Families and beginners want to film a holiday from the air with something that lives in a jacket pocket or day bag. They need a small camera quadcopter that folds by hand without tools. It shows live video on a phone over Wi-Fi and saves it to a card. They fly indoors and outdoors in light wind, and they hit furniture, so a knock must not end the day. A worn rotor blade and an empty battery must both be quick to change. The camera must look ahead or down, as set by hand before take-off.

The maker moulds and assembles plastic toys. Its moulds may have one side core at most, and assembly is by hand with ordinary screwdrivers.

| Target or limit | Value |
|---|---|
| Yearly volume | 100,000 |
| Factory cost, battery included | 20 euros at most |
| Folded, over the rotors | 155 x 115 x 65 mm at most |
| Open, over the turning rotors | 350 x 300 mm at most |
| Flying mass | 160 g at most |
| Battery voltage | 3.7 V nominal |
| Power at full throttle, 3.7 V | 27 W |
| Flight time, mixed flying | 0.16 h |
| Lift at full throttle, 3.7 V | 1.25 times the weight at least |
| Upward load on each rotor, gust included | 0.7 N |
| Camera tilt | level to at least 50° down |
| Charging | USB-C, 5 V; socket shell 8.94 x 3.26 mm |
| Memory card | microSD, 15 x 11 x 1 mm |

# The design

## How large the rotors must be

At the 160 g limit the weight is 1.57 N, or 0.39 N a rotor. The lift margin asks for 0.49 N each at 3.7 V.

Ideal hover power is T^1.5 / √(2ρA). A rotor of 118.6 mm diameter needs 0.39^1.5 / √(2 x 1.2 x 0.01105) = 1.5 W, so four need 6 W. With about 0.3 assumed from battery to air, that is 20 W. Rotors of 60 mm need twice as much, about 40 W, and break the 27 W limit. I take the large rotor.

## Turning a large rotor with a cheap motor

The rotor takes about 5 mN m at 8,200 rpm.

| Drive | Result |
|---|---|
| Brushed coreless motor, direct | 0.65 mN m/A x (3 - 0.15) A = 1.9 mN m: too weak |
| Brushless motor, direct | strong enough, but needs four three-phase controllers: loses on cost |
| Brushed motor, one gear stage | 0.65 x (2 - 0.15) x 4.7 x 0.88 = 5.0 mN m at 2 A: chosen |

The motor is 8.5 x 20 mm. A 10-tooth pinion drives a 47-tooth gear of module 0.3, with 8.55 mm between axes. At 3.7 V, lead and pack losses leave about 7,800 rpm and 0.50 N a rotor. The motors alone would then take 4 x 1.8 A x 3.7 V = 27 W, and the electronics up to 3 W more. The controller must therefore hold the four motors to 24 W in all, a limit not in the model yet, which leaves about 0.46 N a rotor. That is too little for 160 g: it keeps the lift margin only up to 4 x 0.46 / 1.25 = 1.47 N, or 150 g. With 5 g of guards the drone weighs 147 g.

The 3 mm shaft runs in two 3 x 6 x 2.5 mm ball bearings, 8.7 mm apart between centres. Lift goes from the hub through its screw, the shaft and the pressed-on gear to the upper bearing, which sits under a shoulder of the arm.

## Folding four arms past one another

From the back of its hinge to its tip an arm is 96.7 mm long, and its pod is 19.7 mm wide.

| Arrangement | Folded |
|---|---|
| One level, arms end to end | 2 x 96.7 = 193 mm long: too long |
| One level, arms side by side | 81 + 2 x 19.7 = 120 mm over the pods: too wide |
| Front pair 22 mm above the rear pair | 136 mm long, 81 mm over the pods: chosen |

The step of 22 mm is tight. A folded front motor tube passes 0.3 mm over the rear lugs, and a folded rear hub lies 0.3 mm under the shoulders. The knuckle's play of 0.1 mm above and below grows to roughly 0.7 mm at the pod, so both can rub as drawn: the step must grow by about 1 mm, for which the 65 mm limit has room. A ramp under the shoulder's rim leads that hub in. The rear motor tubes reach the floor and serve as feet; the front arm covers carry legs.

The two levels also divide the body. The front arms turn between upper shell and frame, the rear ones between frame and belly cover. Body screws run through the hollow hinge posts, so they close the shells and trap the arms at once.

## Hinges that hold in flight and give in a crash

The rotor's reaction is 5.5 N mm. Moving the drone at 5 m/s² adds about 0.015 kg x 77.5 mm x 5 = 6 N mm. The fold must therefore hold about 11 N mm.

An acetal ring in each arm has two toothed spring fingers that click into notches in the post. I estimate 33 to 62 N mm, to be tested. A knock in the folding direction exceeds that, and the arm swings away.

The gust load bends the hinge with 0.7 N x 77.5 mm = 54 N mm. The ABS post is a tube of 5.7 over 3.8 mm at its notches, with a section modulus of 14.6 mm³: about 4 MPa, even without the boss inside it.

## Blades, battery and camera

Each blade turns on a 3 mm post, so it yields to a finger and lays back for folding. At 8,200 rpm its tip still runs at 51 m/s, which can cut a child's finger or injure an eye. Each rotor needs a guard that comes off by hand for folding. Lift and flight time leave about 5 g for all four; whether rings this large can be so light and still keep a finger out must be tried. The hub lifts off a square once its central screw is out.

The pouch cell is 25 x 62 x 9 mm, 1,200 mAh. It shares a pack with its USB-C charging board. The pack slides out of the tail once a latch is lifted, and an off-centre rib keeps an upturned pack out. Ribs centre its nose to 0.1 mm a side on the four contact blades.

The camera's trunnions lie between frame and belly cover. O-rings 1.2 mm thick in gaps of 1.0 mm give the friction, and two fins stop the tilt at 0 and 60°.

## Leads through the fold

Two 0.8 mm leads run from each motor through slotted ribs, pass over the detent ring and leave through the upper half of the knuckle. The lower eye stays a closed ring for landings. A slack loop in the body takes up the fold. Plugs rated 3 A let an arm be replaced; the controller holds each motor under 2.8 A.

## What each family is made of

At 100,000 a year moulds pay back quickly, and a moulding carries its posts, ribs and seats free.

| Pieces | Material | Process and what it asks |
|---|---|---|
| Shells, power button, arms, covers, hubs, camera, pack | ABS | injection moulding; most walls 1.0 to 1.1 mm, usual draft 0.6°; one side core in belly cover and battery case |
| Blades | PP | injection moulding; bends in a strike |
| Light guide, headlight lens | PC | injection moulding; lets light through |
| Spur gears, detent rings | acetal | injection moulding; low friction, springy |
| Pinions | PA6 | injection moulding; blind bore stops the press |
| Rotor shafts | C10C steel | cold heading, tapping, grinding |
| Cell pad, barometer ring | foam | die cutting |
| Boards | FR4 | etched and soldered |

Motors, bearings, cell, camera module, connectors, O-rings and 40 screws are bought.

## Assembly and repair

1. Press pinions, gears and bearings; close each arm with three screws.
2. Lay video board, camera and rear arms in the belly cover; screw on the frame.
3. Add headlights, flight board and front arms. Plug in the leads; the rear plugs come up through the empty battery bay.
4. Close the upper shell with six screws from below.
5. Fit rotors, card and battery.

Ordinary screwdrivers drive all screws, but the pack's lid is welded, and power button and light guide are heat-staked: the maker must be asked whether it can do both.

The owner changes blades, battery and card without opening the body. A blade takes three screws; whether that is quick enough must be timed.

## Check against the brief

| Target | Verdict |
|---|---|
| Folded size | met: 136 x about 102 x 56 mm, over the blade tips |
| Open size | met: 311 x 263 mm |
| Mass | open until the guards are drawn: 142 g without them leaves them 18 g |
| Voltage | met: one 3.7 V cell |
| Power | missed as drawn: 27 + 3 = 30 W. With the controller's limit added, 24 W for the motors, up to 2 W for the video board, and an assumed 1 W for its converter's loss, the controller and the lights make 27 W; that 1 W must be measured and the limit set to suit |
| Flight time | to be tested: 4.44 Wh x 0.8 / 21 W = 0.17 h, before the guards' weight; more than about 5 g for all four brings it under 0.16 h |
| Lift | to be tested: 4 x 0.50 / 1.39 = 1.44 times the weight; lift goes with power^(2/3), so with the motors held to 24 W it is about 1.44 x (24 / 27)^(2/3) = 1.33, before the guards' weight |
| Rotor load | to be tested: 4 MPa in the post; the arm's eye is not yet proven |
| Camera tilt | met: 60° |
| USB-C, microSD | met: openings fit both; the bay covers the USB-C socket, so the pack is charged out of the drone |
| Live video, recording | to be tested: aerial and card socket are drawn, picture and range not shown |
| Light wind | to be worked out: the wind speed it can hold against at 24 W |
| Volume | met by moulding and heading |
| Cost | not costed: parts and assembly must be priced before release; brushed motors, a single cell and few side cores serve it |

Trade-offs, of which the first is still open:
- The open stop of a rear arm bears only about 4 mm from the hinge. A 1 N push at the rotor becomes 77.5 / 4 = 19 N there, so pads thicken the heel's wall. The heel's stress in a knock must be worked out, and the stop moved outward if it is too high.
- Lift falls as the cell empties, to an estimated 1.3 times the weight at 3.5 V, before the guards' weight.
- The laid-back blades, not the pods, set the folded width.

Still missing from the model below:
- Rotor guards: this need is missed, and there is no release without them. To be worked out are a ring and spokes of about 1.25 g a rotor that keep a finger out, and a grip on the pod that a hand undoes but a knock doesn't.
- The controller's limit of 24 W for the four motors.
- The larger step between front and rear arms.

design.py (build123d, millimetres) builds the pieces and their assembly, and ends with product, the parts list, where each made piece names the folder of its shop programs. Its other words: bodies: what moves as one, the first standing still; joins: how the copies of a body hold; joints: a tree, each at 0 in the pose drawn; after: joints that move first; holds_by: the pair that keeps a setting, or hand, or load; stops: copies that meet at the end of a range; couples: gears, screws, belts and cables; followers: pushed along until they touch; cables: drawn only; order: each copy with the way it comes from, and how far; show: about six seconds of the product at work; comes_out: pulls right out; bends: pressed aside as the other moves; limbs: a latch, tab or flap that bends as part of its piece; yearly: how many are made in a year; spec: the ratings, loads, sizes and flows of such a product; drives: what moves each axis; balances: it walks, flies, swims or balances. Part 1 of 3:

FILE: design.py
"""Folding camera quadcopter: four geared rotors on arms that fold against a three-part body."""
import functools
import math

from build123d import *


# ---- Mouldings and screws
WALL = 1.1  # body shells
THIN = 1.0  # arms, camera and battery case
DRAFT = 0.6  # degrees on ribs and bosses
PLAY = 0.2  # between mouldings that move on each other
TIGHT = 0.04  # interference of a press fit in plastic; half of it on the motor's knurl, twice on crush ribs
BIG = dict(d=1.7, pilot=1.35, clear=1.9, head=3.2, high=1.4, pocket=3.5, boss=3.6)  # body screws
SMALL = dict(d=1.4, pilot=1.1, clear=1.6, head=2.7, high=1.15, pocket=3.0, boss=3.0)  # arm, blade and board screws
LONG_SCREW, SHORT_SCREW = 6, 4

# ---- Levels of the body over the floor
PAN_Z = 10.3  # the ribbed pan under the video board
BELLY_Z = 12.5
JOINT_Z = 20.6  # belly cover to frame
DECK_Z = 34.5  # roof of the battery bay, underside of the shoulders
SEAM_Z = DECK_Z + WALL  # frame to upper shell
RAISE = DECK_Z - BELLY_Z  # the front arms lie so much higher than the rear ones

# ---- Body in plan: right halves from tail to nose, (x, y, corner radius)
TAIL_Y, NOSE_Y = -48.7, 87
FLANK = [(17.3, TAIL_Y, 4), (19.8, -30, 60), (20.8, -8, 0)]
WAIST = (21.7, 19.7, 0)
SHOULDER = [(31.9, 29.5, 0), (29.3, 71.6, 0), (17.3, 86.1, 9)]
LUG = [(14, -44), (14, TAIL_Y), (16.6, TAIL_Y), (29, -38.2), (31.2, -21.9), (20.6, -12.1), (17, -14)]
BOW_TOP = [(21.4, 17, 0), (21.4, 29.5, 0), (21.4, 79, 5), (15, 85.9, 4)]
BOW_FOOT = [(21.15, 17, 0), (21.15, 29.5, 0), (19.4, 75, 5), (14.8, 81.5, 4)]
BULKHEAD_Y = 33.3  # front of the battery bay
BAY_HALF, NOSE_PLAY = 15.45, 0.1  # the guides close in on the pack's nose to this play
RAMP_LONG, RAMP_HIGH = 1.8, 0.6  # under the shoulders' rim, for the hubs of the folding rear arms
DECK_WINDOW = [(2.5, -19, 1), (19.3, -19, 1), (19.3, -7, 1), (10, -7, 2), (10, 15, 2), (2.5, 15, 2)]  # for the rear motors' plugs and the pack's heat

# ---- Upper shell
CROWN_Z, CROWN_Y = 52.2, 20  # highest point
SKIRT_DRAFT = 3  # textured
BAND_STEP, BAND_BEVEL = 1.3, 1.5  # the raised X
HOOD = [(7.2, 28.7), (35, 77.4), (35, 92)]  # fields that the X leaves low
SIDE_FIELD = [(13, 16.8), (27, -28.5), (38, -28.5), (38, 74)]
REAR_FIELD = [(27, -56), (27, -34), (5, 9)]
CHEVRON_Y, CHEVRON_SWEEP = -39.7, 0.26
LEDGE, LEDGE_Z = 0.8, SEAM_Z + 1.2  # round the foot of the tail's facet
TAIL_FOOT = [(16.5, TAIL_Y + LEDGE, 3.6), (19.8, -36, 0)]  # the facet wraps the corners, from the ledge up to the top
TAIL_TOP = [(15.6, -44.9, 6), (19.3, -33, 0)]
BUTTON_Y, BUTTON_FLATS, BUTTON_CORNER = -21.7, 12.7, 3
BUTTON_FOOT_Z, BUTTON_ROOT_Y = 44.5, -33.8  # its flexure
BUTTON_PLAY, BUTTON_IDLE, BUTTON_TILT = 0.35, 0.3, 2.8  # in its hole, over the switch, and degrees until that bottoms
BUTTON_PEG = (2.8, -35.7)
LAMP_Y, LAMP_PITCH, LAMP_FLATS = -1.9, 4.4, 1.9
LAMPS = [(0, LAMP_Y + LAMP_PITCH * (k - 1.5)) for k in range(4)]
LAMP_SLOT = (19, 3)
GUIDE_Z, GUIDE_PLATE, GUIDE_PEG = 49.6, 1.2, (3.6, LAMP_Y)  # seat of the light guide
PEG_D, PEG_HEAD = 1.5, (2.8, 0.7)  # heat-staked over button and light guide
SHELL_SCREWS = [(24.2, 63), (11, -36)]  # right side; the hinge screws hold the shell too
BELLY_SCREW = (13.5, 58.5)
SEAT_RISE, WEB = 1.7, 1.0  # a sunk screw head bears so far in, on a web so thick

# ---- Arms: x runs outward along the arm and ends at the rotor; heights are those of a rear arm
FRONT_ROTOR, FRONT_ANGLE = (96.3, 71), 21
REAR_ROTOR, REAR_ANGLE = (91.6, -73.5), -30.3
FRONT_FOLD, REAR_FOLD = 108.5, 118.6
HINGE = (-77.5, -2.5)
KNUCKLE_R, POST_D, COLLAR_D = 6.1, 6.2, 10
ROOT_Z, ROOT_HALF, ROOT_WIDE = 17.1, 3.4, 5.5  # seam level, half height and half width at the root
POD_Z, POD_TOP = 22.5, 28.4  # seam level and top at the pod
RISE_FROM, RISE_TO = -55, -14  # the arm climbs between these
HEEL_X = -75
HEEL_PAD = [(-78, 2.8), (-70, 4.7), (-74.8, 4.7)]  # thickens the wall behind the rear arms' open stop
ROOT_FLARE = [(-75.6, -8.2), (-72.5, -6.8), (-69.5, -5.75)]
PANEL_EDGE = [(-65, 5.2), (-55.6, -3.4)]  # slanted step where the raised panel begins
ARM_ROWS = [(HEEL_X, 5.5, 3.1, 4.4, 21.3), (RISE_FROM, 5.5, 3.1, 4.4, 21.3), (RISE_TO, 5.7, 3, 3.7, 27.3),  # x, half width, side height, half width and level of the top
            (-10, 5.7, 3, 3.8, 28), (-6, 5.7, 3, 4.3, 28.35), (-3, 5.7, 3, 4.7, 28.5), (2, 5.7, 3, 4.7, 28.5)]
ARM_ROOM = [(HEEL_X + THIN, 4.5, 2, 4.1, 19.4), (RISE_FROM, 4.5, 2, 4.1, 19.4), (-52, 4.5, 2.6, 3.9, 20.75), (-31, 4.6, 2.6, 3.6, 23.8), (-28, 4.6, 2.6, 3.6, 23.85),
            (RISE_TO, 4.7, 2.5, 3.5, 25.9), (-10, 4.7, 2.6, 3.3, 27), (-6, 4.7, 2.6, 3.6, 27.3), (-1, 4.7, 2.6, 3.9, 27.3)]
POD_ROWS = [(POD_Z, 13.1, 9.85, 5.3, -13.9), (24.8, 12.4, 9.4, 4.6, -13.5), (26.8, 10.6, 7.6, 3.4, -11), (28.7, 8.2, 4.8, 3, -3.5)]  # level, tip, half width, neck, inner end
POD_ROOM = [(POD_Z - 0.2, 12.1, 8.85, 4.3, -13.6), (24.7, 11.35, 8.35, 3.6, -13), (26.2, 9.9, 6.9, 2.8, -10.5), (POD_TOP - THIN, 8.2, 4.9, 2.4, -4)]
BOWL_ROWS = [POD_ROWS[0], (19.6, 12.5, 9.2, 4.4, -13), (16.9, 11, 7.3, 3, -11.5), (15, 8.6, 4.7, 2.4, -10)]
BOWL_ROOM = [(POD_Z + 0.2, 12.1, 8.85, 4.3, -13.6), (19.8, 11.45, 8.2, 3.2, -12), (17.5, 10.1, 6.5, 2, -10.5), (16, 8.2, 4.3, 1.6, -9)]
VENT_X, VENT_Y, VENT_LONG, VENT_WIDE = -20.9, 2.05, 13.6, 1.05
VENT_SLOT, VENT_PITCH, VENT_MIDDLE, VENT_DEEP = 2.8, 5.1, 5.7, 0.5
ARM_SCREWS = [((-69.3, -0.6), 15), ((-33, 0), 18.1), ((9.5, 0), 20)]  # place, level of the head's seat
ARM_WEB = 0.9
TOOTH_ANGLE, TOOTH_R, DETENT_DEEP = 118, 0.8, 0.25  # flanks of 42 degrees hold 33 to 62 N mm, and give way in a crash
RING_Z, RING_HIGH = 15.2, 3.3  # the leads pass over the detent ring
PRELOAD, PAST_STOP = 0.12, 2  # the teeth press so far into their notches, which lie so many degrees past the stops

# ---- Rotor drive
MODULE, PINION_TEETH, GEAR_TEETH, SHIFT, BACKLASH = 0.3, 10, 47, 0.35, 0.1
MOTOR_X = -MODULE * (PINION_TEETH + GEAR_TEETH) / 2
MOTOR_D, MOTOR_L, MOTOR_SHAFT_D, MOTOR_SHAFT_L = 8.5, 20, 1, 3.7
MOTOR_Z, GRIP_ANGLE = 22, 40  # its front face; four ribs grip it up to there, so far off the line of centres
WINDOW_HALF, WINDOW_Z = 2.7, 14  # cooling windows in its tube
GEAR_Z, GEAR_WIDE, PINION_WIDE = 22.7, 1.9, 4
SPOKES, SPOKE_THICK = 6, 1.2
PINION_Z = GEAR_Z - PLAY
BEARING_D, BEARING_WIDE, RING_D = 6, 2.5, 3.8  # MR63ZZ
LOWER_BEARING_Z, UPPER_BEARING_Z = 16.2, POD_TOP - THIN - BEARING_WIDE
END_PLAY = 0.15
SHAFT_D, SHAFT_Z, SHAFT_CHAMFER = 3, 15.8, 0.15
JOURNAL_D, KNURL_D, KNURL = SHAFT_D - 0.01, SHAFT_D + TIGHT, (4.3, 8.3)  # ground to slip through the bearings; the gear's seat, from the foot
STOP_D, STOP_HIGH, STOP_Z = 4, 0.7, LOWER_BEARING_Z + BEARING_WIDE + END_PLAY  # collar under the gear, which bears on the lower inner ring
SQUARE, SQUARE_D, SQUARE_L = 2.1, 2.7, 4  # drives the hub: across its flats and corners, length
HUB_THREAD, HUB_PITCH, HUB_SCREW_L, THREAD_DEEP = 1.2, 0.25, 3, 2.8  # M1.2
LEAD_D, CABLE_BEND = 0.8, 3.3  # AWG 26 with a thin wall; a bend's radius in diameters
DUCT_HALF, RISER_X = 1.05, MOTOR_X - MOTOR_D / 2 - 1.9  # the leads' groove under the motor, which keys it, and their way up beside it
LEAD_HOLDERS, LEAD_Y, LEAD_DROP = (-27, -43, -58), 3.3, 1.3  # slotted ribs in the cover keep the leads so far under the seam

# ---- Rotor
ROTOR_R, PIVOT_R = 59.3, 6.3
HUB_WIDE, HUB_Z, HUB_BASE, HUB_GAP, HUB_TOP = 6.6, POD_TOP + 0.4, 1.3, 2.5, 1.6
HUB_BOSS_D, PIVOT_D = 4.7, 3
SHAFT_L = HUB_Z + HUB_BASE + HUB_GAP - SHAFT_Z
ROOT_R, ROOT_TIP = 3.1, 15  # the blade's thick root
BLADE_ROWS = [(9.4, 3, -3, 1.15, 0.6, 1.2), (12.5, 4.6, -4.6, 1.65, 0.05, 1.2), (15.5, 5.8, -6, 2.4, -0.9, 1.2),  # radius, leading and trailing edge, their levels, thickness
              (18, 6.2, -7.1, 3.3, -1.3, 1.25), (21.5, 6.15, -7, 3.6, -1.3, 1.25), (40, 5.2, -4.5, 3.1, -0.1, 1.1),
              (57.6, 4.3, -2.1, 2.5, 0.9, 0.9), (58.7, 3.7, -1.5, 2.35, 1.05, 0.85), (ROTOR_R, 2.3, -0.2, 2.1, 1.5, 0.8)]
BLADE_NOSE, BLADE_TAIL, CAMBER = 0.2, 0.35, 0.05  # with this pitch a rotor lifts 0.35 N at 6500 rpm and 0.55 N at 8200
BLADE_FORM = [(0, 0), (0.03, 0.5), (0.12, 0.86), (0.35, 1), (0.7, 0.86), (0.9, 0.55), (1, 0)]  # along the chord: how much of its thickness it has
BLADE_FOLD = 118.5  # its root meets the hub's boss
FRONT_PHASE, REAR_PHASE = 90, 92
BLADE_SWING = [0, 1, -1, 0.6]

# ---- Camera and headlights
CAMERA_Y, CAMERA_TILT = 73.5, 60
CAMERA_HALF, CAMERA_HIGH, CHEEK_X = 9.5, 7.5, 10.5
TRUNNION_D, TRUNNION_END = 4, 11.9
FIN_LONG, FIN_THICK, FIN_ROOT = 10.6, 1.2, 3.2
FLEX_DROP = 2.8  # the flex leaves so far under the pivot
HOOD_Z = JOINT_Z + 9.8  # roof of the camera's recess, which the fin meets
MODULE_SIDE, LENS_D, CAMERA_PEG_X = 8.5, 6, 6.3
CAMERA_GRIP_D, CAMERA_GRIP_Z, CAMERA_GRIP_Y = 0.8, 1.3, (1.5, 3)  # crush ribs on the module's sides, over and under its middle, and their lead-in
LENS_HALF, LENS_Y, LIGHT_BOARD_Y = 10.4, 84.75, 82.55
LIGHT_BOARD, LIGHT_SLOT = (20, 6), 1.7  # and the depth of the slots for its ends

# ---- Battery
PACK_Z, PACK_SPLIT, PACK_TOP = JOINT_Z + 0.1, 31.2, DECK_Z - PLAY
PACK_HALF, PACK_REAR, PACK_FRONT = BAY_HALF - 0.25, TAIL_Y + 0.1, BULKHEAD_Y - PLAY
PACK_FLOOR, PACK_CHAMFER = 1.2, 1  # the chamfer leads its nose in
CELL, CELL_Y, CELL_PAD = (25, 62, 9), -16, 0.5  # a 902560 pouch with its protection board; 1.9 stay free over it for swelling
CELL_ROOM = 0.6  # at its sides and ends
CELL_Z, PARTITION_Y = PACK_Z + PACK_FLOOR + CELL_PAD, CELL_Y + CELL[1] / 2 + CELL_ROOM
DIRECTOR_WIDE, DIRECTOR_HIGH, FLASH = 0.5, 0.3, 0.3  # the ridge on the lid's rim that melts in the weld, and the chamfer on the case that takes the melt
LATCH_ROOT, LATCH_HALF, LATCH_Z, LATCH_THICK = -22, 6, 16.4, 2.55  # the tongue under the pack: underside, and thickness at the root
LATCH_GAP, LATCH_TILT = 2.1, 4.5  # its tip meets the pack's rear wall after this lift and angle
CATCH_Y, CATCH_Z, BARB, TAB_Z = -40.9, LATCH_Z - 0.1, 0.9, 9.2  # the tab stands 3.3 proud of the belly
KEY_X, KEY_HIGH = LATCH_HALF - 0.7, 1.2  # rib that keeps an upturned pack out of the bay
RAIL_X = 7.3  # the latch runs between the belly's rails
CHARGE_BOARD, CHARGE_Y, CHARGE_Z, CHARGE_LAMP = (28, 13.6), 25.1, 28.6, (-10, 2.2)
CHARGE_PEG_X, USB_RECESS = 12.2, 0.2
CHARGE_PADS = [(7.6, -2.6), (9.4, 2.2), (-6.6, -5.4)]  # the cell's plus, minus and thermistor leads
PIN_PITCH, PIN, PIN_LONG = 2.54, (0.6, 1.8), 5.5  # flat blades of a battery connector
PINS = [PIN_PITCH * (k - 1.5) for k in range(4)]
USB_MOUTH = (8.94, 3.26)  # shell of a USB-C receptacle

# ---- Boards
BOARD = 1.0
FLIGHT_HALF, FLIGHT_REAR, FLIGHT_FRONT, FLIGHT_Z = 16.2, -31, 43, 38
FLIGHT_SCREWS, FLIGHT_POST = [(13, -26), (13, 31.2)], (13, 4)
HEADER_Y, HEADER_HALF, HEADER_THICK = 38, 6.4, 2.6  # upright of the battery blades' carrier
PIN_Z = CHARGE_Z + BOARD + PIN_PITCH / 2
MOTOR_SOCKETS = [(5.5, 24), (5.5, -13.3)]  # right side, front and rear: middle of the two pins
LIGHT_SOCKET, VIDEO_SOCKET = (11, 36.4), (-10.7, 36.4)
PH = dict(pitch=2, ends=3.9, back=0.2, deep=6.25, high=4.8, plug=3.4)  # JST PH, side entry
EH = dict(pitch=2.5, ends=5, back=1.5, deep=6.7, high=4.2, plug=3.2)  # JST EH, side entry
PLUG_OUT = 1.5  # a plug stands so far out of its socket
PLUG_NOTCH = (MOTOR_SOCKETS[1][0] + EH["deep"], MOTOR_SOCKETS[1][1], 9)  # x, y and width: the rear motors' plugs pass the flight board here
BAROMETER, FOAM_D, FOAM_HOLE, FOAM_HIGH, FOAM_SQUEEZE = (9.8, 10.7), 9.8, 3.6, 3, 0.8
SWITCH_HIGH, SWITCH_TRAVEL = 5, 0.25
VIDEO_HALF, VIDEO_REAR, VIDEO_FRONT, VIDEO_Z = 17.5, -14, 22, 15
VIDEO_SCREWS = [(11.5, 16.5), (-11.5, -9.5)]
AERIAL_AT, AERIAL = (-3.5, -29), (6, 15, 0.2)  # Wi-Fi aerial on the belly's floor
WIFI_AT, COAX_D, COAX_Z = (-7.2, 1.4), 0.8, VIDEO_Z + BOARD + 1.9  # the Wi-Fi module on the video board; the aerial's lead and its level in the plug
AERIAL_SOCKET = (WIFI_AT[0] + 6.1, WIFI_AT[1] + 4.5)  # MHF III, in the module's corner
CARD_SOCKET, CARD = (10.3, -3), (15, 11, 1)  # microSD
CARD_Z, CARD_SLOT, SCOOP_X, SCOOP_Z = VIDEO_Z + BOARD + 0.8, (11.4, 1.3), 18.9, 19.5  # the card's middle, its slot, and the scoop for a fingernail


# ---- Helpers
STANDING = (Align.CENTER, Align.CENTER, Align.MIN)


def both(*places):
    """Each place on the right, and its mirror image on the left."""
    return [(side * x, y) for x, y in places for side in (1, -1)]


def flipped(points):
    return [(-p[0], *p[1:]) for p in reversed(points)]


def whole(half):
    """An outline, anticlockwise, from its right half."""
    return [*half, *flipped([p for p in half if p[0]])]


def oblong(x0, x1, y0, y1, radius=0):
    return [(x0, y0, radius), (x1, y0, radius), (x1, y1, radius), (x0, y1, radius)]


def polar(radius, angle, centre=(0, 0)):
    return centre[0] + radius * math.cos(math.radians(angle)), centre[1] + radius * math.sin(math.radians(angle))


def lean(height, angle=DRAFT):
    return abs(height) * math.tan(math.radians(angle))


def corners(points):
    """Each corner with the directions in which the outline reaches and leaves it."""
    flat = [Vector(p[0], p[1]) for p in points]
    for k, p in enumerate(points):
        yield flat[k], (flat[k] - flat[k - 1]).normalized(), (flat[(k + 1) % len(flat)] - flat[k]).normalized(), p[2] if len(p) > 2 else 0


def inset(points, by):
    """An anticlockwise outline moved inward."""
    moved = []
    for at, come, go, radius in corners(points):
        to = at + Vector(-come.Y - go.Y, come.X + go.X) * (by / (1 + come.dot(go)))
        moved.append((to.X, to.Y, radius and max(radius - math.copysign(1, come.cross(go).Z) * by, 0.3)))
    return moved


def plan(points, z=0, plane=Plane.XY):
    """The face of an outline with rounded corners, at a level over a plane."""
    arcs = []
    for at, come, go, radius in corners(points):
        half = math.radians(come.get_angle(go)) / 2
        run = radius * math.tan(half)
        middle = radius and at + (go - come).normalized() * (radius / math.cos(half) - radius)
        arcs.append((at - come * run, middle, at + go * run, radius))
    edges = []
    for (start, middle, end, radius), following in zip(arcs, arcs[1:] + arcs[:1]):
        if radius:
            edges.append(Edge.make_three_point_arc(start, middle, end))
        edges.append(Edge.make_line(end, following[0]))
    return plane.offset(z) * Face(Wire(edges))


def drafted(points, *levels, mode=Mode.ADD, plane=Plane.XY):
    """Feature: an outline raised through levels (z, inset)."""
    return loft([plan(inset(points, by), z, plane) for z, by in levels], ruled=True, mode=mode)


def rib(points, root, tip, mode=Mode.ADD, plane=Plane.XY):
    """Feature: a rib or pocket with the usual draft, which has its size at the tip."""
    return drafted(points, (root, -lean(tip - root)), (tip, 0), mode=mode, plane=plane)


def rounds(places, *steps, plane=Plane.XY):
    """Round bosses or holes through steps (level, diameter), one at each place."""
    with BuildPart() as one:
        with BuildSketch(Plane.XZ):
            Polygon((0, steps[0][0]), *[(d / 2, z) for z, d in steps], (0, steps[-1][0]), align=None)
        revolve(axis=Axis.Z)
    return [plane.location * Pos(*place) * one.part for place in places]


def bosses(places, d, root, tip, plane=Plane.XY):
    return rounds(places, (root, d + 2 * lean(tip - root)), (tip, d), plane=plane)


def pilots(places, screw, mouth, floor):
    """Pilot holes with a lead-in for thread-forming screws."""
    return rounds(places, (mouth, screw["pilot"] + 0.2), (mouth + math.copysign(0.2, floor - mouth), screw["pilot"]), (floor, screw["pilot"] - lean(floor - mouth, 0.8)))


def head_seats(places, screw, outside, seat, through):
    """Counterbores from below, with their clearance holes."""
    return rounds(places, (outside, screw["pocket"] + 2 * lean(seat - outside)), (seat, screw["pocket"]), (seat, screw["clear"]), (through, screw["clear"]))


def across(x, points):
    """A section across the x axis through points (y, z)."""
    return Face(Wire.make_polygon([(x, y, z) for y, z in points]))


def along_y(y=0):
    """A plane across the y axis: outlines on it are (x, -z), and levels run toward +y."""
    return Plane(origin=(0, y, 0), x_dir=(1, 0, 0), z_dir=(0, 1, 0))


OUTLINE = whole([*FLANK, WAIST, *SHOULDER, (0, NOSE_Y, 200)])
FRONT_RIGHT = Location((*FRONT_ROTOR, RAISE), (0, 0, FRONT_ANGLE))
REAR_LEFT = Location((-REAR_ROTOR[0], REAR_ROTOR[1], 0), (0, 0, 180 - REAR_ANGLE))
FRONT_LEFT = Location((-FRONT_ROTOR[0], FRONT_ROTOR[1], RAISE), (0, 0, 180 - FRONT_ANGLE))
REAR_RIGHT = Location((*REAR_ROTOR, 0), (0, 0, REAR_ANGLE))


def at(place, x, y, z=0):
    """Where a point of an arm lies in the product."""
    return tuple((place * Pos(x, y, z)).position)


def folded(place, angle):
    return place * Pos(*HINGE) * Rot(0, 0, -angle) * Pos(-HINGE[0], -HINGE[1])


FRONT_HINGE, REAR_HINGE = at(FRONT_RIGHT, *HINGE)[:2], at(REAR_RIGHT, HINGE[0], -HINGE[1])[:2]
RING_AIM = math.degrees(math.atan2(ARM_SCREWS[0][0][1] - HINGE[1], ARM_SCREWS[0][0][0] - HINGE[0]))


# ---- Upper shell
def crown(x, y):
    """Level of the shell's curved top."""
    ahead = y - CROWN_Y
    spine = CROWN_Z - 0.0013 * ahead ** 2 - 6.5 * (max(ahead, 0) / 68) ** 6
    return spine - (0.0084 - 0.0026 * math.tanh((y - 12) / 22)) * x * x - 0.04 * (math.hypot(x, 3) - 3)


def under(x, y, depth):
    """Level of the surface that lies depth under the top, square to it."""
    return crown(x, y) - depth * math.hypot(1, crown(x + 0.5, y) - crown(x - 0.5, y), crown(x, y + 0.5) - crown(x, y - 0.5))


@functools.cache
def dome(depth, half=36, floor=25):
    """All that lies more than depth under the top."""
    sections = []
    for y in range(-54, 91, 8):
        top = [Vector(half * k / 7, y, under(half * k / 7, y, depth)) for k in range(-7, 8)]
        sides = Wire.make_polygon([top[-1], (half, y, floor), (-half, y, floor), top[0]], close=False)
        sections.append(Face(Wire([Edge.make_spline(top, parameters=list(range(15))), *sides.edges()])))
    with BuildPart() as part:
        loft(sections)
    return part.part


def field(points, depth):
    """Clears one field between the arms of the X, and leaves a bevel round it."""
    def draped(by, lift):
        ends = [Vector(x, y) for x, y, _ in inset(points, by - depth / 2.5)]
        runs = [[a + (b - a) * (k / 6) for k in range(7)] for a, b in zip(ends, ends[1:] + ends[:1])]
        return Wire([Edge.make_spline([(p.X, p.Y, lift(p)) for p in run], parameters=list(range(7))) for run in runs])
    low, high = BAND_BEVEL / 2, -1.5 * BAND_BEVEL
    return Solid.make_loft([draped(low, lambda p: 15), draped(low, lambda p: under(p.X, p.Y, depth + BAND_STEP / 2)),
                            draped(high, lambda p: under(p.X, p.Y, depth - 1.5 * BAND_STEP)), draped(high, lambda p: 70)], ruled=True)


def tail_facets(depth):
    """Cuts the chevron and the steep facet below it."""
    sections = []
    for x in (-21, -14, -7, -2.5, 0, 2.5, 7, 14, 21):
        y = CHEVRON_Y - CHEVRON_SWEEP * (math.hypot(x, 2) - 2)
        z = crown(x, y)
        edge = [(y + 3, z + 1.7), (y - 2.2 + 0.07 * abs(x), z - 1.25 + 0.04 * abs(x)), (TAIL_Y + LEDGE - 0.6, LEDGE_Z + 0.2), (TAIL_Y - 4, LEDGE_Z + 0.2), (TAIL_Y - 4, 60), (y + 3, 60)]
        sections.append(across(x, [(a + 0.85 * depth, b - 0.7 * depth) for a, b in edge]))
    with BuildPart() as part:
        loft(sections)
    return part.part


def tail_corners(depth):
    """Cuts the ledge, and the facet round the tail's corners."""
    foot = LEDGE_Z - 1.3 * depth
    with BuildPart() as part:
        drafted(oblong(-25, 25, TAIL_Y - 3, TAIL_FOOT[1][1] - 0.5), (foot, 0), (50, 0))
        sections = [plan(inset(whole([*half, (half[1][0], -30, 0)]), 1.05 * depth), z) for half, z in ((TAIL_FOOT, foot), (TAIL_TOP, 45), (TAIL_TOP, 51))]
        loft(sections, ruled=True, mode=Mode.SUBTRACT)
    return part.part


@functools.cache
def canopy(depth):
    """The upper shell as a solid, depth under its outside."""
    with BuildPart() as part:
        add(dome(depth - BAND_STEP, 34, 27))
        for points in (whole(HOOD), whole(REAR_FIELD), SIDE_FIELD, flipped(SIDE_FIELD)):
            add(field(points, depth), mode=Mode.SUBTRACT)
        add(dome(depth))
        drafted(OUTLINE, (SEAM_Z - depth, depth - lean(depth, SKIRT_DRAFT)), (SEAM_Z + 20, depth + lean(20, SKIRT_DRAFT)), mode=Mode.INTERSECT)
        add(tail_facets(depth), mode=Mode.SUBTRACT)
        add(tail_corners(depth), mode=Mode.SUBTRACT)
    return part.part


def shoulder_slots():
    """Openings in the skirt in which the front arms swing; their ends are the stops."""
    shut, edge = folded(FRONT_RIGHT, FRONT_FOLD), ROOT_WIDE + 0.02
    points = [at(shut, -52, -edge)[:2], (40, 16), at(FRONT_RIGHT, -60, edge)[:2], at(FRONT_RIGHT, -74, edge)[:2], at(shut, -66, -edge)[:2]]
    with BuildPart() as part:
        for side in (points, flipped(points)):
            drafted(side, (SEAM_Z - 1, -lean(4.5)), (JOINT_Z + RAISE, lean(3.5)))
    return part.part


def on_spine(y, long):
    """A plane that lies on the top's middle line for a length."""
    rear, front = (Vector(0, end, crown(0, end)) for end in (y - long / 2, y + long / 2))
    return Plane(origin=(rear + front) / 2, x_dir=(1, 0, 0), z_dir=Vector(1, 0, 0).cross(front - rear))


def hexagon(flats, radius, centre=(0, BUTTON_Y), turn=0):
    return [(*polar(flats / math.sqrt(3), turn + 60 * k, centre), radius) for k in range(6)]


def upper_shell(peg):
    """peg: steps (depth, diameter) of the pegs' ends, under the pieces that they hold."""
    boss_foot, foam_top = DECK_Z + SEAT_RISE + WEB, FLIGHT_Z + BOARD + FOAM_HIGH - FOAM_SQUEEZE
    with BuildPart() as inside:
        add(bosses(both(FRONT_HINGE), COLLAR_D, 52, JOINT_Z + RAISE))  # collars over the knuckles
        add(rounds(both(FRONT_HINGE), (40, 6.7), (53, 6.4)), mode=Mode.SUBTRACT)
        add(bosses(both(FRONT_HINGE, *SHELL_SCREWS), BIG["boss"], 52, boss_foot))
        for x, y in both(SHELL_SCREWS[0]):  # gussets against the push of the open arms
            rib(oblong(x - 0.5, x + 0.5, y, y + 9), 52, boss_foot + 0.3)
        rib(oblong(-2.2, 2.2, LAMP_Y - 10, LAMP_Y + 10, 1), 53, GUIDE_Z)  # seat of the light guide
        for place, low, seat in ((BUTTON_PEG, BUTTON_FOOT_Z, BUTTON_FOOT_Z + THIN), (GUIDE_PEG, GUIDE_Z - GUIDE_PLATE, GUIDE_Z)):
            add(bosses(both(place), 3, 52, seat))
            add(rounds(both(place), *[(low - depth, d) for depth, d in peg], (low, PEG_D), (seat, PEG_D)))
        add(bosses([BAROMETER], FOAM_D - 2.4, 53, foam_top))  # this cup closes the barometer's foam ring
        add(bosses([BAROMETER], FOAM_D - 4.7, foam_top, 53), mode=Mode.SUBTRACT)
        for x in (-8, 8):  # these hold the light board down
            rib(oblong(x - 0.5, x + 0.5, LIGHT_BOARD_Y - 2.5, LIGHT_BOARD_Y + 1), 48, HOOD_Z + WALL + LIGHT_BOARD[1] + 0.1)
        add(canopy(WALL / 2), mode=Mode.INTERSECT)
    with BuildPart() as lamp_slot:
        drafted(oblong(-LAMP_SLOT[1] / 2, LAMP_SLOT[1] / 2, -LAMP_SLOT[0] / 2, LAMP_SLOT[0] / 2, 1.4), (-0.38, 0.25), (0.6, -0.5), plane=on_spine(LAMP_Y, LAMP_SLOT[0]))
    with BuildPart() as shell:
        add(canopy(0))
        add([canopy(WALL), shoulder_slots()], mode=Mode.SUBTRACT)
        add(inside.part)
        add(pilots(both(FRONT_HINGE, *SHELL_SCREWS), BIG, boss_foot, DECK_Z + SEAT_RISE + LONG_SCREW + 0.6), mode=Mode.SUBTRACT)
        drafted(hexagon(BUTTON_FLATS, BUTTON_CORNER), (46, 0), (54, 0), mode=Mode.SUBTRACT)
        add(lamp_slot.part, mode=Mode.SUBTRACT)
        for lamp in LAMPS:
            drafted(hexagon(LAMP_FLATS, 0, lamp, 30), (GUIDE_Z, -0.25), (GUIDE_Z + 0.25, 0), (54, 0), mode=Mode.SUBTRACT)
    return shell.part


def make_upper_shell():
    return upper_shell([(PEG_HEAD[1], PEG_HEAD[0]), (0, PEG_HEAD[0])])


def button_cap(depth):
    with BuildPart() as part:
        drafted(hexagon(BUTTON_FLATS, BUTTON_CORNER), (BUTTON_FOOT_Z - depth, BUTTON_PLAY + depth), (54, BUTTON_PLAY + depth + lean(54 - BUTTON_FOOT_Z)))
        add(dome(1.45 * depth), mode=Mode.INTERSECT)
    return part.part


def make_power_button():
    x, y = BUTTON_PEG
    with BuildPart() as sign:  # the sunk power sign
        with BuildSketch(Plane.XZ):
            Polygon((2.75, -0.45), (3.25, -0.45), (3.75, 0.2), (2.25, 0.2), align=None)
        revolve(axis=Axis.Z)
        with Locations((0, 3, 0)):
            Box(3.6, 3, 2, mode=Mode.SUBTRACT)
        drafted(oblong(-0.33, 0.33, -0.4, 3, 0.3), (-0.4, 0), (0.2, -0.4))
    with BuildPart() as button:
        add(button_cap(0))
        add(button_cap(THIN), mode=Mode.SUBTRACT)
        add(bosses([(0, BUTTON_Y)], 2.2, crown(0, BUTTON_Y) - 0.6, FLIGHT_Z + BOARD + SWITCH_HIGH + BUTTON_IDLE))  # stem on the switch
        with BuildSketch(Plane.XY.offset(BUTTON_FOOT_Z)):
            with Locations(*both((x, y + 4.3))):
                Rectangle(1.4, 8)  # flexures
            with Locations((0, y)):
                RectangleRounded(2 * x + 3.6, 3.6, 1)
            with Locations(*both(BUTTON_PEG)):
                Circle((PEG_D + 0.12) / 2, mode=Mode.SUBTRACT)
        extrude(amount=THIN)
        add(on_spine(BUTTON_Y, 7) * sign.part, mode=Mode.SUBTRACT)
    return button.part


def make_light_guide():
    with BuildPart() as guide:
        with BuildSketch(Plane.XY.offset(GUIDE_Z)):
            with Locations((0, LAMP_Y)):
                RectangleRounded(4, 18, 1)
                RectangleRounded(2 * GUIDE_PEG[0] + 3.8, 3.8, 1)
            with Locations(*both(GUIDE_PEG)):
                Circle((PEG_D + 0.12) / 2, mode=Mode.SUBTRACT)
        extrude(amount=-GUIDE_PLATE)
        for lamp in LAMPS:
            top = crown(*lamp) - 0.05
            drafted(hexagon(LAMP_FLATS, 0, lamp, 30), (GUIDE_Z, 0.05), (top - 0.15, 0.06), (top, 0.15))
        add(bosses(LAMPS, 1.9, GUIDE_Z - 1, FLIGHT_Z + BOARD + 1.4))  # pipes down to the lamps
    return guide.part


# ---- Frame and belly cover but for the lugs
def stern(depth):
    """The frame round the battery bay as a solid, depth under its outside; it is open below."""
    front = [(21.7, WAIST[1] - 0.3, 0)] if not depth else [(21.6, 15, 0), (21.1, 17, 0), (20.9, BULKHEAD_Y + WALL, 0)]
    with BuildPart() as part:
        drafted(whole(FLANK + front), (JOINT_Z - depth, depth - lean(DECK_Z - JOINT_Z + depth)), (DECK_Z + (WALL - depth) * bool(depth), depth))
    return part.part


def bow(depth):
    """The frame ahead of the waist as a solid, depth under its outside; it is open above."""
    def level(half, z, by=0):
        (x0, y0, _), (x1, y1, _) = half[1:3]
        y = BULKHEAD_Y - by + 0.1 + lean(SEAM_Z - z)
        start = [(x0 + (x1 - x0) * (y - y0) / (y1 - y0), y)] if depth else half[:2]
        return plan(inset(whole(start + half[2:]), depth + by), z)
    with BuildPart() as part:
        loft([level(BOW_FOOT, JOINT_Z), level(BOW_TOP, HOOD_Z, 0.07), level(BOW_TOP, DECK_Z + 2 * depth)], ruled=True)
    return part.part


def camera_recess(depth, rear, foot, top):
    """The recess in which the camera tilts, with depth of wall round it."""
    with BuildPart() as part:
        drafted(oblong(-CHEEK_X, CHEEK_X, CAMERA_Y - rear, 95), (foot, -depth - lean(JOINT_Z - foot)), (top, -depth + lean(top - JOINT_Z)))
    return part.part


def frame_recess(depth=0):
    return camera_recess(depth, FIN_LONG + 0.7, JOINT_Z - (not depth), HOOD_Z + depth)


def belly_recess(depth=0):
    return camera_recess(depth, 9.3, BELLY_Z - 1, JOINT_Z)


def trunnion_seats():
    with BuildPart() as part:
        with Locations(Location((0, CAMERA_Y, JOINT_Z), (0, 90, 0))):
            Cylinder((TRUNNION_D + PLAY) / 2, 2 * TRUNNION_END + 1)
    return part.part


def hinge_posts(place, fold, foot):
    """The two hollow posts of one pair of arms, with the notches for the detents."""
    centre = at(place, *HINGE)[:2]
    aim = place.orientation.Z + RING_AIM
    notches = [aim + side * TOOTH_ANGLE + turn for side in (1, -1) for turn in (PAST_STOP, -fold - PAST_STOP)]
    top = foot + JOINT_Z - BELLY_Z
    with BuildPart() as part:
        add(rounds([centre], (foot + 0.1, POST_D), (top - 0.3, POST_D - 0.14), (top, POST_D - 0.6)))
        add(rounds([polar(POST_D / 2 - DETENT_DEEP + TOOTH_R, a, centre) for a in notches], (foot + RING_Z - BELLY_Z - 0.1, 2 * TOOTH_R - 0.03), (top + 1, 2 * TOOTH_R + 0.09)), mode=Mode.SUBTRACT)
        add(bosses([centre], BIG["boss"] + PLAY, top + 1, foot + SEAT_RISE + WEB), mode=Mode.SUBTRACT)
        mirror(about=Plane.YZ)
    return part.part


def bay_mouth():
    with BuildPart() as part:
        rib(oblong(-BAY_HALF, BAY_HALF, TAIL_Y - 3, TAIL_Y + 4), JOINT_Z - 1, DECK_Z)
    return part.part


def pin_notch():
    """Lets the battery blades down through deck and bulkhead."""
    with BuildPart() as part:
        rib(oblong(-5.3, 5.3, BULKHEAD_Y - PIN_LONG - 1.3, HEADER_Y), SEAM_Z + 1, PIN_Z - 1.6)
    return part.part


def header_seat():
    """A slotted column on the bulkhead: it takes the push and pull of the pack off the flight board."""
    slot = oblong(-HEADER_HALF - 0.1, HEADER_HALF + 0.1, HEADER_Y - HEADER_THICK / 2 - 0.03, HEADER_Y + HEADER_THICK / 2 + 0.03)
    with BuildPart() as part:
        rib(oblong(-HEADER_HALF - 1.2, HEADER_HALF + 1.2, BULKHEAD_Y + 0.6, HEADER_Y + HEADER_THICK / 2 + 1.1), JOINT_Z, SEAM_Z)
        drafted(slot, (JOINT_Z, lean(PIN_Z - JOINT_Z)), (SEAM_Z - 0.4, -lean(SEAM_Z - PIN_Z)), (SEAM_Z, -0.4), mode=Mode.SUBTRACT)
        rib(oblong(-5.2, 5.2, BULKHEAD_Y + WALL + 0.3, HEADER_Y), SEAM_Z, JOINT_Z, mode=Mode.SUBTRACT)
    return part.part


def shoulder_ramps():
    """What the shoulders lose under their rim."""
    with BuildPart() as part:
        corner = oblong(WAIST[0], 35, WAIST[1] - 1, SHOULDER[1][1])
        for side in (corner, flipped(corner)):
            drafted(side, (DECK_Z - 1, 0), (DECK_Z + RAMP_HIGH, 0))
        drafted(OUTLINE, (DECK_Z, RAMP_LONG), (DECK_Z + RAMP_HIGH, 0), mode=Mode.SUBTRACT)
    return part.part


def battery_guides():
    """Ribs under the deck, each with a lead-in; the last 8 mm centre the pack on the blades."""
    rear, front, snug = DECK_WINDOW[0][1] - 0.5, DECK_WINDOW[2][1] + 0.5, PACK_HALF + NOSE_PLAY
    first = [(17.2, -43.5), (18.3, -36.5), (BAY_HALF + 1, -36.5), (BAY_HALF + 1, rear), (BAY_HALF, rear), (BAY_HALF, -36.5)]
    line = [(BAY_HALF + 1, front), (BAY_HALF, front + 4), (BAY_HALF, BULKHEAD_Y - 12), (snug, BULKHEAD_Y - 8), (snug, BULKHEAD_Y + 0.5)]
    second = [(x + 1, y) for x, y in line] + line[::-1]
    with BuildPart() as part:
        for points in (first, second, flipped(first), flipped(second)):
            rib(points, DECK_Z + 0.5, PACK_SPLIT - 0.4)
    return part.part


def lug_coves():
    """Blends the lugs' tops into the flanks."""
    flank, top = whole([*FLANK, WAIST]), JOINT_Z + WALL
    with BuildPart() as lugs:
        for side in (LUG, flipped(LUG)):
            drafted(side, (top - 0.3, 0.5), (top + 2, 1.1))
    with BuildPart() as part:
        drafted(flank, (top - 0.2, -1.9), (top + 0.25, -0.75), (top + 0.7, -0.35), (top + 1.5, 0))
        add(lugs.part, mode=Mode.INTERSECT)
    return part.part


def lens_notch():
    with BuildPart() as part:
        rib(oblong(-LENS_HALF - 0.1, LENS_HALF + 0.1, LENS_Y - 0.5, NOSE_Y + 1), SEAM_Z + 1, HOOD_Z + WALL)
    return part.part


def front_stops():
    """Ribs on the deck that stop the front arms, open and folded, together with the shell's skirt."""
    shut, edge = folded(FRONT_RIGHT, FRONT_FOLD), ROOT_WIDE + 0.02
    opened = [at(FRONT_RIGHT, -72.2, edge)[:2], at(FRONT_RIGHT, -70, edge)[:2], (26.7, 60.8), (24.7, 60.3)]
    closed = [(20.3, 23.3), at(shut, -60, -edge)[:2], at(shut, -68, -edge)[:2], (20.3, 31.3)]
    with BuildPart() as part:
        for points in (opened, closed, flipped(opened), flipped(closed)):
            drafted(points, (SEAM_Z - 0.5, -lean(4)), (SEAM_Z + 4.5, lean(1)))
    return part.part


def make_frame():
    cup_top = DECK_Z + SEAT_RISE + WEB
    with BuildPart() as fittings:
        add(frame_recess(WALL))
        drafted(oblong(-24, 24, BELLY_SCREW[1] - 3.5, BELLY_SCREW[1] + 3.5), (JOINT_Z, 0), (JOINT_Z + WALL, 0))  # bridge for the belly screws
        add(bosses(both(BELLY_SCREW), BIG["boss"], JOINT_Z, JOINT_Z + 5.6))
        end, rear, front = LIGHT_BOARD[0] / 2 + PLAY, LIGHT_BOARD_Y - BOARD - 0.08, LIGHT_BOARD_Y + 0.08
        mouth = end - LIGHT_SLOT
        channel = [(mouth, rear - 1), (end + 1, rear - 1), (end + 1, front + 1), (mouth, front + 1), (mouth, front), (end, front), (end, rear), (mouth, rear)]
        for points in (channel, flipped(channel)):  # slots for the light board's ends; the front rib holds the lens
            rib(points, HOOD_Z + 0.5, SEAM_Z)
        add(bow(WALL / 2), mode=Mode.INTERSECT)
    with BuildPart() as lip:  # locates the upper shell
        drafted(OUTLINE, (SEAM_Z - 0.5, WALL + 0.12), (SEAM_Z + 1.3, WALL + 0.24))
        drafted(OUTLINE, (SEAM_Z - 1, WALL + 1.28), (SEAM_Z + 2, WALL + 1.24), mode=Mode.SUBTRACT)
        with BuildSketch(Plane.XY.offset(SEAM_Z - 1)):
            for y0, y1 in ((-37, DECK_WINDOW[0][1] - 0.5), (DECK_WINDOW[2][1] + 0.5, 17), (54, 58.5), (67.5, 76)):
                add(plan(oblong(-40, 40, y0, y1)))
        extrude(amount=4, mode=Mode.INTERSECT)
    with BuildPart() as frame:
        drafted(OUTLINE, (DECK_Z, 0), (SEAM_Z, 0))  # deck and shoulders
        add(shoulder_ramps(), mode=Mode.SUBTRACT)
        add([stern(0), bow(0), lug_coves()])
        for side in (LUG, flipped(LUG)):
            drafted(side, (JOINT_Z, 0), (JOINT_Z + 0.5, 0.02), (JOINT_Z + WALL, 0.5))
        add([stern(WALL), bow(WALL)], mode=Mode.SUBTRACT)
        add([fittings.part, lip.part, hinge_posts(FRONT_RIGHT, FRONT_FOLD, DECK_Z), front_stops(), battery_guides(), header_seat()])
        add(bosses(both(*SHELL_SCREWS), BIG["pocket"] + 2 * THIN, DECK_Z + 0.5, cup_top))
        add(bosses(both(*FLIGHT_SCREWS), BIG["boss"], DECK_Z + 0.5, FLIGHT_Z))
        add(bosses(both(FLIGHT_POST), 1.6, DECK_Z + 0.5, FLIGHT_Z))  # these steady the board under its sensors
        add(bosses(both(REAR_HINGE), BIG["boss"], JOINT_Z + 0.5, cup_top - RAISE))
        add([frame_recess(), trunnion_seats(), bay_mouth(), pin_notch(), lens_notch()], mode=Mode.SUBTRACT)
        add(head_seats(both(FRONT_HINGE, *SHELL_SCREWS), BIG, DECK_Z, DECK_Z + SEAT_RISE, cup_top), mode=Mode.SUBTRACT)
        add(pilots(both(*FLIGHT_SCREWS), SMALL, FLIGHT_Z, DECK_Z), mode=Mode.SUBTRACT)
        add(pilots(both(BELLY_SCREW), BIG, JOINT_Z, JOINT_Z + 5.6), mode=Mode.SUBTRACT)
        add(pilots(both(REAR_HINGE), BIG, cup_top - RAISE, JOINT_Z + 0.2), mode=Mode.SUBTRACT)
        with BuildSketch(Plane.XY.offset(DECK_Z)):
            add([plan(DECK_WINDOW), plan(flipped(DECK_WINDOW))])
        extrude(amount=WALL, mode=Mode.SUBTRACT)
    return frame.part


def belly(depth):
    """The belly cover as a solid, depth under its outside."""
    outline = whole([*inset(whole(FLANK + [WAIST]), -lean(DECK_Z - JOINT_Z))[:3], (21.8, 17, 0), (21.15, 22, 0), *BOW_FOOT[1:]])
    with BuildPart() as part:
        drafted(outline, (JOINT_Z + depth, depth), (BELLY_Z + 2.3 + 0.4 * depth, depth + 0.3), (BELLY_Z + depth, 2.2 + 0.45 * depth))
        pan = oblong(-15.5, 15.5, VIDEO_REAR - 1, VIDEO_FRONT + 1, 3)
        drafted(pan, (BELLY_Z + depth + 0.1, depth), (PAN_Z + depth, depth + 1))
    return part.part


def lug_slots():
    """Room for the rear arms' swing; the wall at its rear is the stop."""
    edge = -ROOT_WIDE - 0.02
    points = [(16, -36.6), (19.9, -36.6), at(REAR_RIGHT, HEEL_X - 0.4, edge)[:2], at(REAR_RIGHT, -55, edge)[:2], (45, -10), (20.9, -10), (20.2, -24.3), (16, -24.3)]
    with BuildPart() as part:
        for side in (points, flipped(points)):
            drafted(side, (BELLY_Z + WALL, lean(3.5)), (JOINT_Z + 1, -lean(4.5)))
    return part.part


LUG_POCKET = [(18.7, -45.2), (23, -41.4), (19.4, -38), (18.7, -38)]


def thumb_recess(depth=0):
    with BuildPart() as part:
        drafted(oblong(-RAIL_X, RAIL_X, TAIL_Y - 6, CATCH_Y - WALL), (BELLY_Z - 1, -depth - lean(9)), (JOINT_Z, -depth))
    return part.part


def latch_way():
    """Lowers the front wall of the thumb's recess to the catch."""
    with BuildPart() as part:
        drafted(oblong(-RAIL_X, RAIL_X, CATCH_Y - WALL - 0.3, CATCH_Y + 1), (CATCH_Z, 0.06), (JOINT_Z + 1, 0))
    return part.part


def card_scoop(depth=0):
    """Room for a fingernail under the card's end, with depth of wall round it."""
    with BuildPart() as part:
        rib(inset(oblong(SCOOP_X, 26, CARD_SOCKET[1] - 7.5, CARD_SOCKET[1] + 7.5, 1), -depth), BELLY_Z - 1, SCOOP_Z + depth)
    return part.part


def card_slot(end=SCOOP_X + 0.1):
    """A funnel that lets the card in only on the line of its socket."""
    wide, high = CARD_SLOT
    with BuildPart() as part:
        drafted(oblong(CARD_SOCKET[1] - wide / 2, CARD_SOCKET[1] + wide / 2, CARD_Z - high / 2, CARD_Z + high / 2),
                (SCOOP_X - WALL - 0.5, 0), (SCOOP_X - 0.45, -0.02), (SCOOP_X, -0.45), (end, -0.45 - lean(end - SCOOP_X)), plane=Plane.YZ)
    return part.part


def flex_notch():
    with BuildPart() as part:
        rib(oblong(-3.6, 3.6, CAMERA_Y - 11, CAMERA_Y - 9), JOINT_Z + 1, JOINT_Z - FLEX_DROP - 0.4)
    return part.part

def make_belly_cover():
    floor = BELLY_Z + WALL
    with BuildPart() as fittings:
        add([belly_recess(WALL), thumb_recess(WALL), card_scoop(WALL)])
        add(bosses(both(BELLY_SCREW), BIG["pocket"] + 2 * THIN, BELLY_Z, JOINT_Z))
        add(bosses(VIDEO_SCREWS, BIG["boss"], PAN_Z, VIDEO_Z))
        add(bosses([(-x, y) for x, y in VIDEO_SCREWS], 1.8, PAN_Z, VIDEO_Z))
        rail = oblong(RAIL_X + 0.1, RAIL_X + WALL, CATCH_Y - 0.5, VIDEO_REAR - 1.6)  # the battery slides on these from the mouth on
        for points in (rail, flipped(rail)):
            rib(points, BELLY_Z, JOINT_Z)
        for x in (-12, 12):  # and its nose rides up on these
            rib(oblong(x - 0.5, x + 0.5, VIDEO_FRONT + 1.5, PACK_FRONT - 2), BELLY_Z, JOINT_Z)
        with BuildSketch(Plane.YZ):
            Polygon((VIDEO_FRONT + 1, JOINT_Z - 1.8), (VIDEO_FRONT + 4.5, JOINT_Z), (VIDEO_FRONT + 1, JOINT_Z), align=None)
        extrude(amount=14, both=True, mode=Mode.SUBTRACT)
        add(belly(WALL / 2), mode=Mode.INTERSECT)
    with BuildPart() as cover:
        add(belly(0))
        for side in (LUG, flipped(LUG)):
            drafted(side, (JOINT_Z, 0), (BELLY_Z + 0.5, 0.15), (BELLY_Z, 0.6))
        add([belly(WALL), lug_slots()], mode=Mode.SUBTRACT)
        for side in (LUG_POCKET, flipped(LUG_POCKET)):
            rib(side, JOINT_Z + 1, floor, mode=Mode.SUBTRACT)
        add([fittings.part, hinge_posts(REAR_LEFT, REAR_FOLD, BELLY_Z)])
        for x, y in ((19.9, 9), (19.4, 39), (18.9, 50)):  # tabs that locate the frame
            for side in (1, -1):
                points = oblong(x - 1, x, y - 1.5, y + 1.5)
                rib(points if side > 0 else flipped(points), BELLY_Z + 1.6, JOINT_Z + 1.2)
                points = oblong(x - 0.5, x + 0.7, y - 1.5, y + 1.5)
                rib(points if side > 0 else flipped(points), BELLY_Z + 2.6, JOINT_Z)
        add([belly_recess(), thumb_recess(), latch_way(), trunnion_seats(), card_scoop(), card_slot(), flex_notch()], mode=Mode.SUBTRACT)
        add(head_seats(both(REAR_HINGE), BIG, BELLY_Z, BELLY_Z + SEAT_RISE, floor + 2), mode=Mode.SUBTRACT)
        add(head_seats(both(BELLY_SCREW), BIG, BELLY_Z, JOINT_Z - WEB, JOINT_Z), mode=Mode.SUBTRACT)
        add(pilots(VIDEO_SCREWS, SMALL, VIDEO_Z, PAN_Z + WALL), mode=Mode.SUBTRACT)
        with BuildSketch(Plane.XY.offset(PAN_Z)):
            with Locations((0, (VIDEO_REAR + VIDEO_FRONT) / 2)):
                with GridLocations(3, 16, 6, 2):
                    SlotOverall(13, 1.3, rotation=90)  # cooling slots
        extrude(amount=WALL, mode=Mode.SUBTRACT)
        with BuildSketch(Plane.XY.offset(BELLY_Z)):
            with Locations(*both(SHELL_SCREWS[1])):
                Circle(2.1)  # the driver reaches the shell's rear screws
        extrude(amount=WALL, mode=Mode.SUBTRACT)
    return cover.part


# ---- Arms
def seam(x):
    """Level of the seam between an arm and its cover."""
    return ROOT_Z + (POD_Z - ROOT_Z) * min(max((x - RISE_FROM) / (RISE_TO - RISE_FROM), 0), 1)


def beam(rows, past=0):
    """Feature: half of the arm's beam, from the seam to the level that each row gives."""
    sections = []
    for x, half, side, top_half, top in rows:
        way = math.copysign(1, top - seam(x))
        right = [(half, seam(x) - way * past), (half - lean(side, 1.5), seam(x) + way * side), (top_half, top)]
        sections.append(across(x, right + flipped(right)))
    return loft(sections, ruled=True)


def pod(rows):
    """Feature: half of the egg-shaped pod, through level sections."""
    sections = []
    for z, tip, half, neck, end in rows:
        right = [(end, neck), (0.58 * end, neck + 0.5 * (half - neck)), (0.15 * end, neck + 0.95 * (half - neck)), (0.38 * tip, 0.935 * half), (0.73 * tip, 0.755 * half), (0.92 * tip, 0.46 * half)]
        points = [(x, -y, z) for x, y in right] + [(tip, 0, z)] + [(x, y, z) for x, y in reversed(right)]
        steps = [0, 6, 12, 19, 24, 28, 33, 38, 42, 47, 54, 60, 66]
        sections.append(Face(Wire([Edge.make_spline(points, parameters=steps), Edge.make_line(points[-1], points[0])])))
    return loft(sections)


def knuckle(depth, way):
    """Feature: half of the root round the hinge, depth under its outside."""
    start, end = ROOT_Z - way * 0.2 * bool(depth), ROOT_Z + way * (ROOT_HALF - depth)
    slope = lean(end - start, 1.5)
    add(rounds([HINGE], (start, 2 * (KNUCKLE_R - depth)), (end, 2 * (KNUCKLE_R - depth - slope))))
    outline = [(-80, -4), *ROOT_FLARE, (-66, -5.2), (-66, 4.6), (HEEL_X + 0.3, 5.35), (-80.4, 2.7)]
    drafted(outline, (start, depth), (end, depth + slope))


def vent_cutters(long, places, depth, wide=VENT_WIDE, flare=0):
    """Grooves that follow the arm's top, or slots through it."""
    (x0, *_, z0), (x1, *_, z1) = ARM_ROWS[1:3]
    with BuildPart() as part:
        for x, y in places:
            sections = []
            for rise, more in ((-depth, 0), (depth, 2 * flare)):
                outline = oblong(x - long / 2 - more, x + long / 2 + more, y - wide / 2 - more, y + wide / 2 + more)
                sections.append(Face(Wire.make_polygon([(u, v, z0 + (z1 - z0) * (u - x0) / (x1 - x0) + rise) for u, v, _ in outline])))
            loft(sections, ruled=True)
    return part.part


@functools.cache
def arm_skin():
    (x0, y0), (x1, y1) = PANEL_EDGE
    with BuildPart() as part:
        beam(ARM_ROWS)
        drafted([(-90, -9), (x1 + (x1 - x0) * 0.65, y1 + (y1 - y0) * 0.65), (x0 - (x1 - x0) * 0.4, y0 - (y1 - y0) * 0.4), (-90, 9)],
                (ROOT_Z + ROOT_HALF, 0), (ROOT_Z + 6, -0.5), mode=Mode.SUBTRACT)  # the root is flat, to pass under the shells
        knuckle(0, 1)
        pod(POD_ROWS)
        split(bisect_by=Plane.XY.offset(POD_TOP), keep=Keep.BOTTOM)
    return part.part


@functools.cache
def arm_room():
    with BuildPart() as part:
        beam(ARM_ROOM, past=0.3)
        knuckle(THIN, 1)
        pod(POD_ROOM)
    return part.part


def bearing_seat(z, way):
    """Seat of one ball bearing, with a lead-in at z, a shoulder for the outer ring and a hole beyond."""
    floor = z + way * BEARING_WIDE
    return rounds([(0, 0)], (z, BEARING_D + 0.4), (z + way * 0.3, BEARING_D - TIGHT), (floor, BEARING_D - TIGHT), (floor, RING_D + 1), (floor + way * 1.3, RING_D + 1))


def hinge_bore():
    """It follows the post's taper."""
    return rounds([HINGE], (ROOT_Z - ROOT_HALF, POST_D + 0.7), (ROOT_Z - ROOT_HALF + 0.25, POST_D + PLAY), (ROOT_Z, POST_D + PLAY),
                  (RING_Z + RING_HIGH, POST_D + PLAY + 0.2), (RING_Z + RING_HIGH + 0.4, POST_D + PLAY - 0.1), (ROOT_Z + ROOT_HALF, POST_D + PLAY - 0.1))


def sector(radius, *angles):
    return [HINGE, *[polar(radius, a, HINGE) for a in angles]]


def lead_window():
    """The leads leave through the heel of the upper half, which a landing does not load."""
    with BuildPart() as part:
        rib(sector(KNUCKLE_R + 1, 145, 172, 200, 228, 255), ROOT_Z - 0.5, ROOT_Z + ROOT_HALF - THIN)
    return part.part


@functools.cache
def make_arm_a():
    with BuildPart() as inside:
        for place, seat in ARM_SCREWS:
            add(bosses([place], SMALL["boss"], POD_TOP, seat + ARM_WEB))
        add(bosses([(0, 0)], BEARING_D + 2 * THIN, POD_TOP, UPPER_BEARING_Z))
        add(bosses([(MOTOR_X - 1.8, y) for y in (2.6, -2.6)], 1.3, POD_TOP, MOTOR_Z + 0.05))  # these hold the motor down
        rib(sector(4.8, -75, -45, -15, 15, 50), ROOT_Z + ROOT_HALF, RING_Z + RING_HIGH + 0.1)  # bears on the post in a landing, and holds the detent ring down
        rib(HEEL_PAD, ROOT_Z + ROOT_HALF, ROOT_Z)
        with BuildSketch(Plane.XZ):
            Polygon((-80, 10), (14, 10), (14, 25), (9, 27), (6, 27.9), (-8, 27.7), (RISE_TO, 26.6), (RISE_FROM, 20.3), (-80, 19.9), align=None)
        extrude(amount=8, both=True, mode=Mode.INTERSECT)  # they end in the roof
    with BuildPart() as arm:
        add(arm_skin())
        add([arm_room(), lead_window()], mode=Mode.SUBTRACT)
        add(inside.part)
        add([*hinge_bore(), *bearing_seat(UPPER_BEARING_Z, 1)], mode=Mode.SUBTRACT)
        for place, seat in ARM_SCREWS:
            add(pilots([place], SMALL, seat + ARM_WEB, seat + SHORT_SCREW + 0.5), mode=Mode.SUBTRACT)
        add(vent_cutters(VENT_LONG, [(VENT_X, VENT_Y), (VENT_X, -VENT_Y)], VENT_DEEP, VENT_WIDE + 0.04, 0.2), mode=Mode.SUBTRACT)
        add(vent_cutters(VENT_MIDDLE, [(VENT_X, 0)], VENT_DEEP, 0.7, 0.2), mode=Mode.SUBTRACT)
        add(vent_cutters(VENT_SLOT, [(VENT_X + x * VENT_PITCH / 2, y * VENT_Y) for x in (1, -1) for y in (1, -1)], 2), mode=Mode.SUBTRACT)
    return arm.part


def other_hand(part):
    with BuildPart() as other:
        add(mirror(part, about=Plane.XZ, mode=Mode.PRIVATE))
    return other.part


def make_arm_b():
    return other_hand(make_arm_a())


def cover_rows(depth, first, last):
    return [(x, half - depth, 2.1 - 0.4 * depth, half - 1.3 - 0.4 * depth, seam(x) - ROOT_HALF + depth) for x, half in ((first, ROOT_WIDE), (RISE_FROM, ROOT_WIDE), (RISE_TO, 5.7), (last, 5.7))]


def leg():
    """The front leg: a channel that stands round the pod's screw."""
    x, taper = ARM_SCREWS[2][0][0], lean(POD_Z + RAISE)
    with BuildPart() as part:
        loft([plan([(x - back, -half, 0), (x + half, -half, half - 0.3), (x + half, half, half - 0.3), (x - back, half, 0)], z)
              for z, half, back in ((POD_Z - 1, 2.92 + taper, 5.5), (-RAISE, 2.95, 1.2))], ruled=True)
        bore = SMALL["pocket"] / 2 + 0.06
        drafted([(0, -bore, 0), (x + bore, -bore, bore - 0.1), (x + bore, bore, bore - 0.1), (0, bore, 0)], (-RAISE - 1, 0.07 - taper), (POD_Z, 0.07), mode=Mode.SUBTRACT)
    return part.part


@functools.cache
def cover_room():
    """All that is hollow in an arm cover, down to the foot of the motor tube."""
    rear = MOTOR_Z - MOTOR_L
    with BuildPart() as part:
        beam(cover_rows(THIN, HEEL_X + THIN, -7), past=0.3)
        knuckle(THIN, -1)
        pod(BOWL_ROOM)
        add(rounds([(MOTOR_X, 0)], (rear, MOTOR_D + 0.06), (POD_Z, MOTOR_D + 0.06 + 2 * lean(MOTOR_L))))
        rib(oblong(RISER_X - LEAD_D / 2 - 0.05, MOTOR_X + 1.3, -DUCT_HALF, DUCT_HALF), POD_Z, THIN)
    return part.part


def motor_windows():
    """Slots up both sides of the tube, through which the rotor's wash cools the motor."""
    with BuildPart() as part:
        for y in (2.8, -7):
            rib(oblong(MOTOR_X - WINDOW_HALF, MOTOR_X + WINDOW_HALF, y, y + 4.2), -1, WINDOW_Z)
    return part.part


@functools.cache
def cover_skin(front):
    with BuildPart() as part:
        beam(cover_rows(0, HEEL_X, -6))
        knuckle(0, -1)
        pod(BOWL_ROWS)
        add(rounds([(MOTOR_X, 0)], (POD_Z - 2, MOTOR_D + 2 + 2 * lean(MOTOR_L)), (0.6, MOTOR_D + 2), (0, MOTOR_D + 1)))  # motor tube; the rear ones are feet
        rib(oblong(RISER_X - LEAD_D / 2 - 1.05, MOTOR_X, -DUCT_HALF - THIN, DUCT_HALF + THIN, 0.8), POD_Z - 2.8, 0)
        if front:
            add(leg())
    return part.part
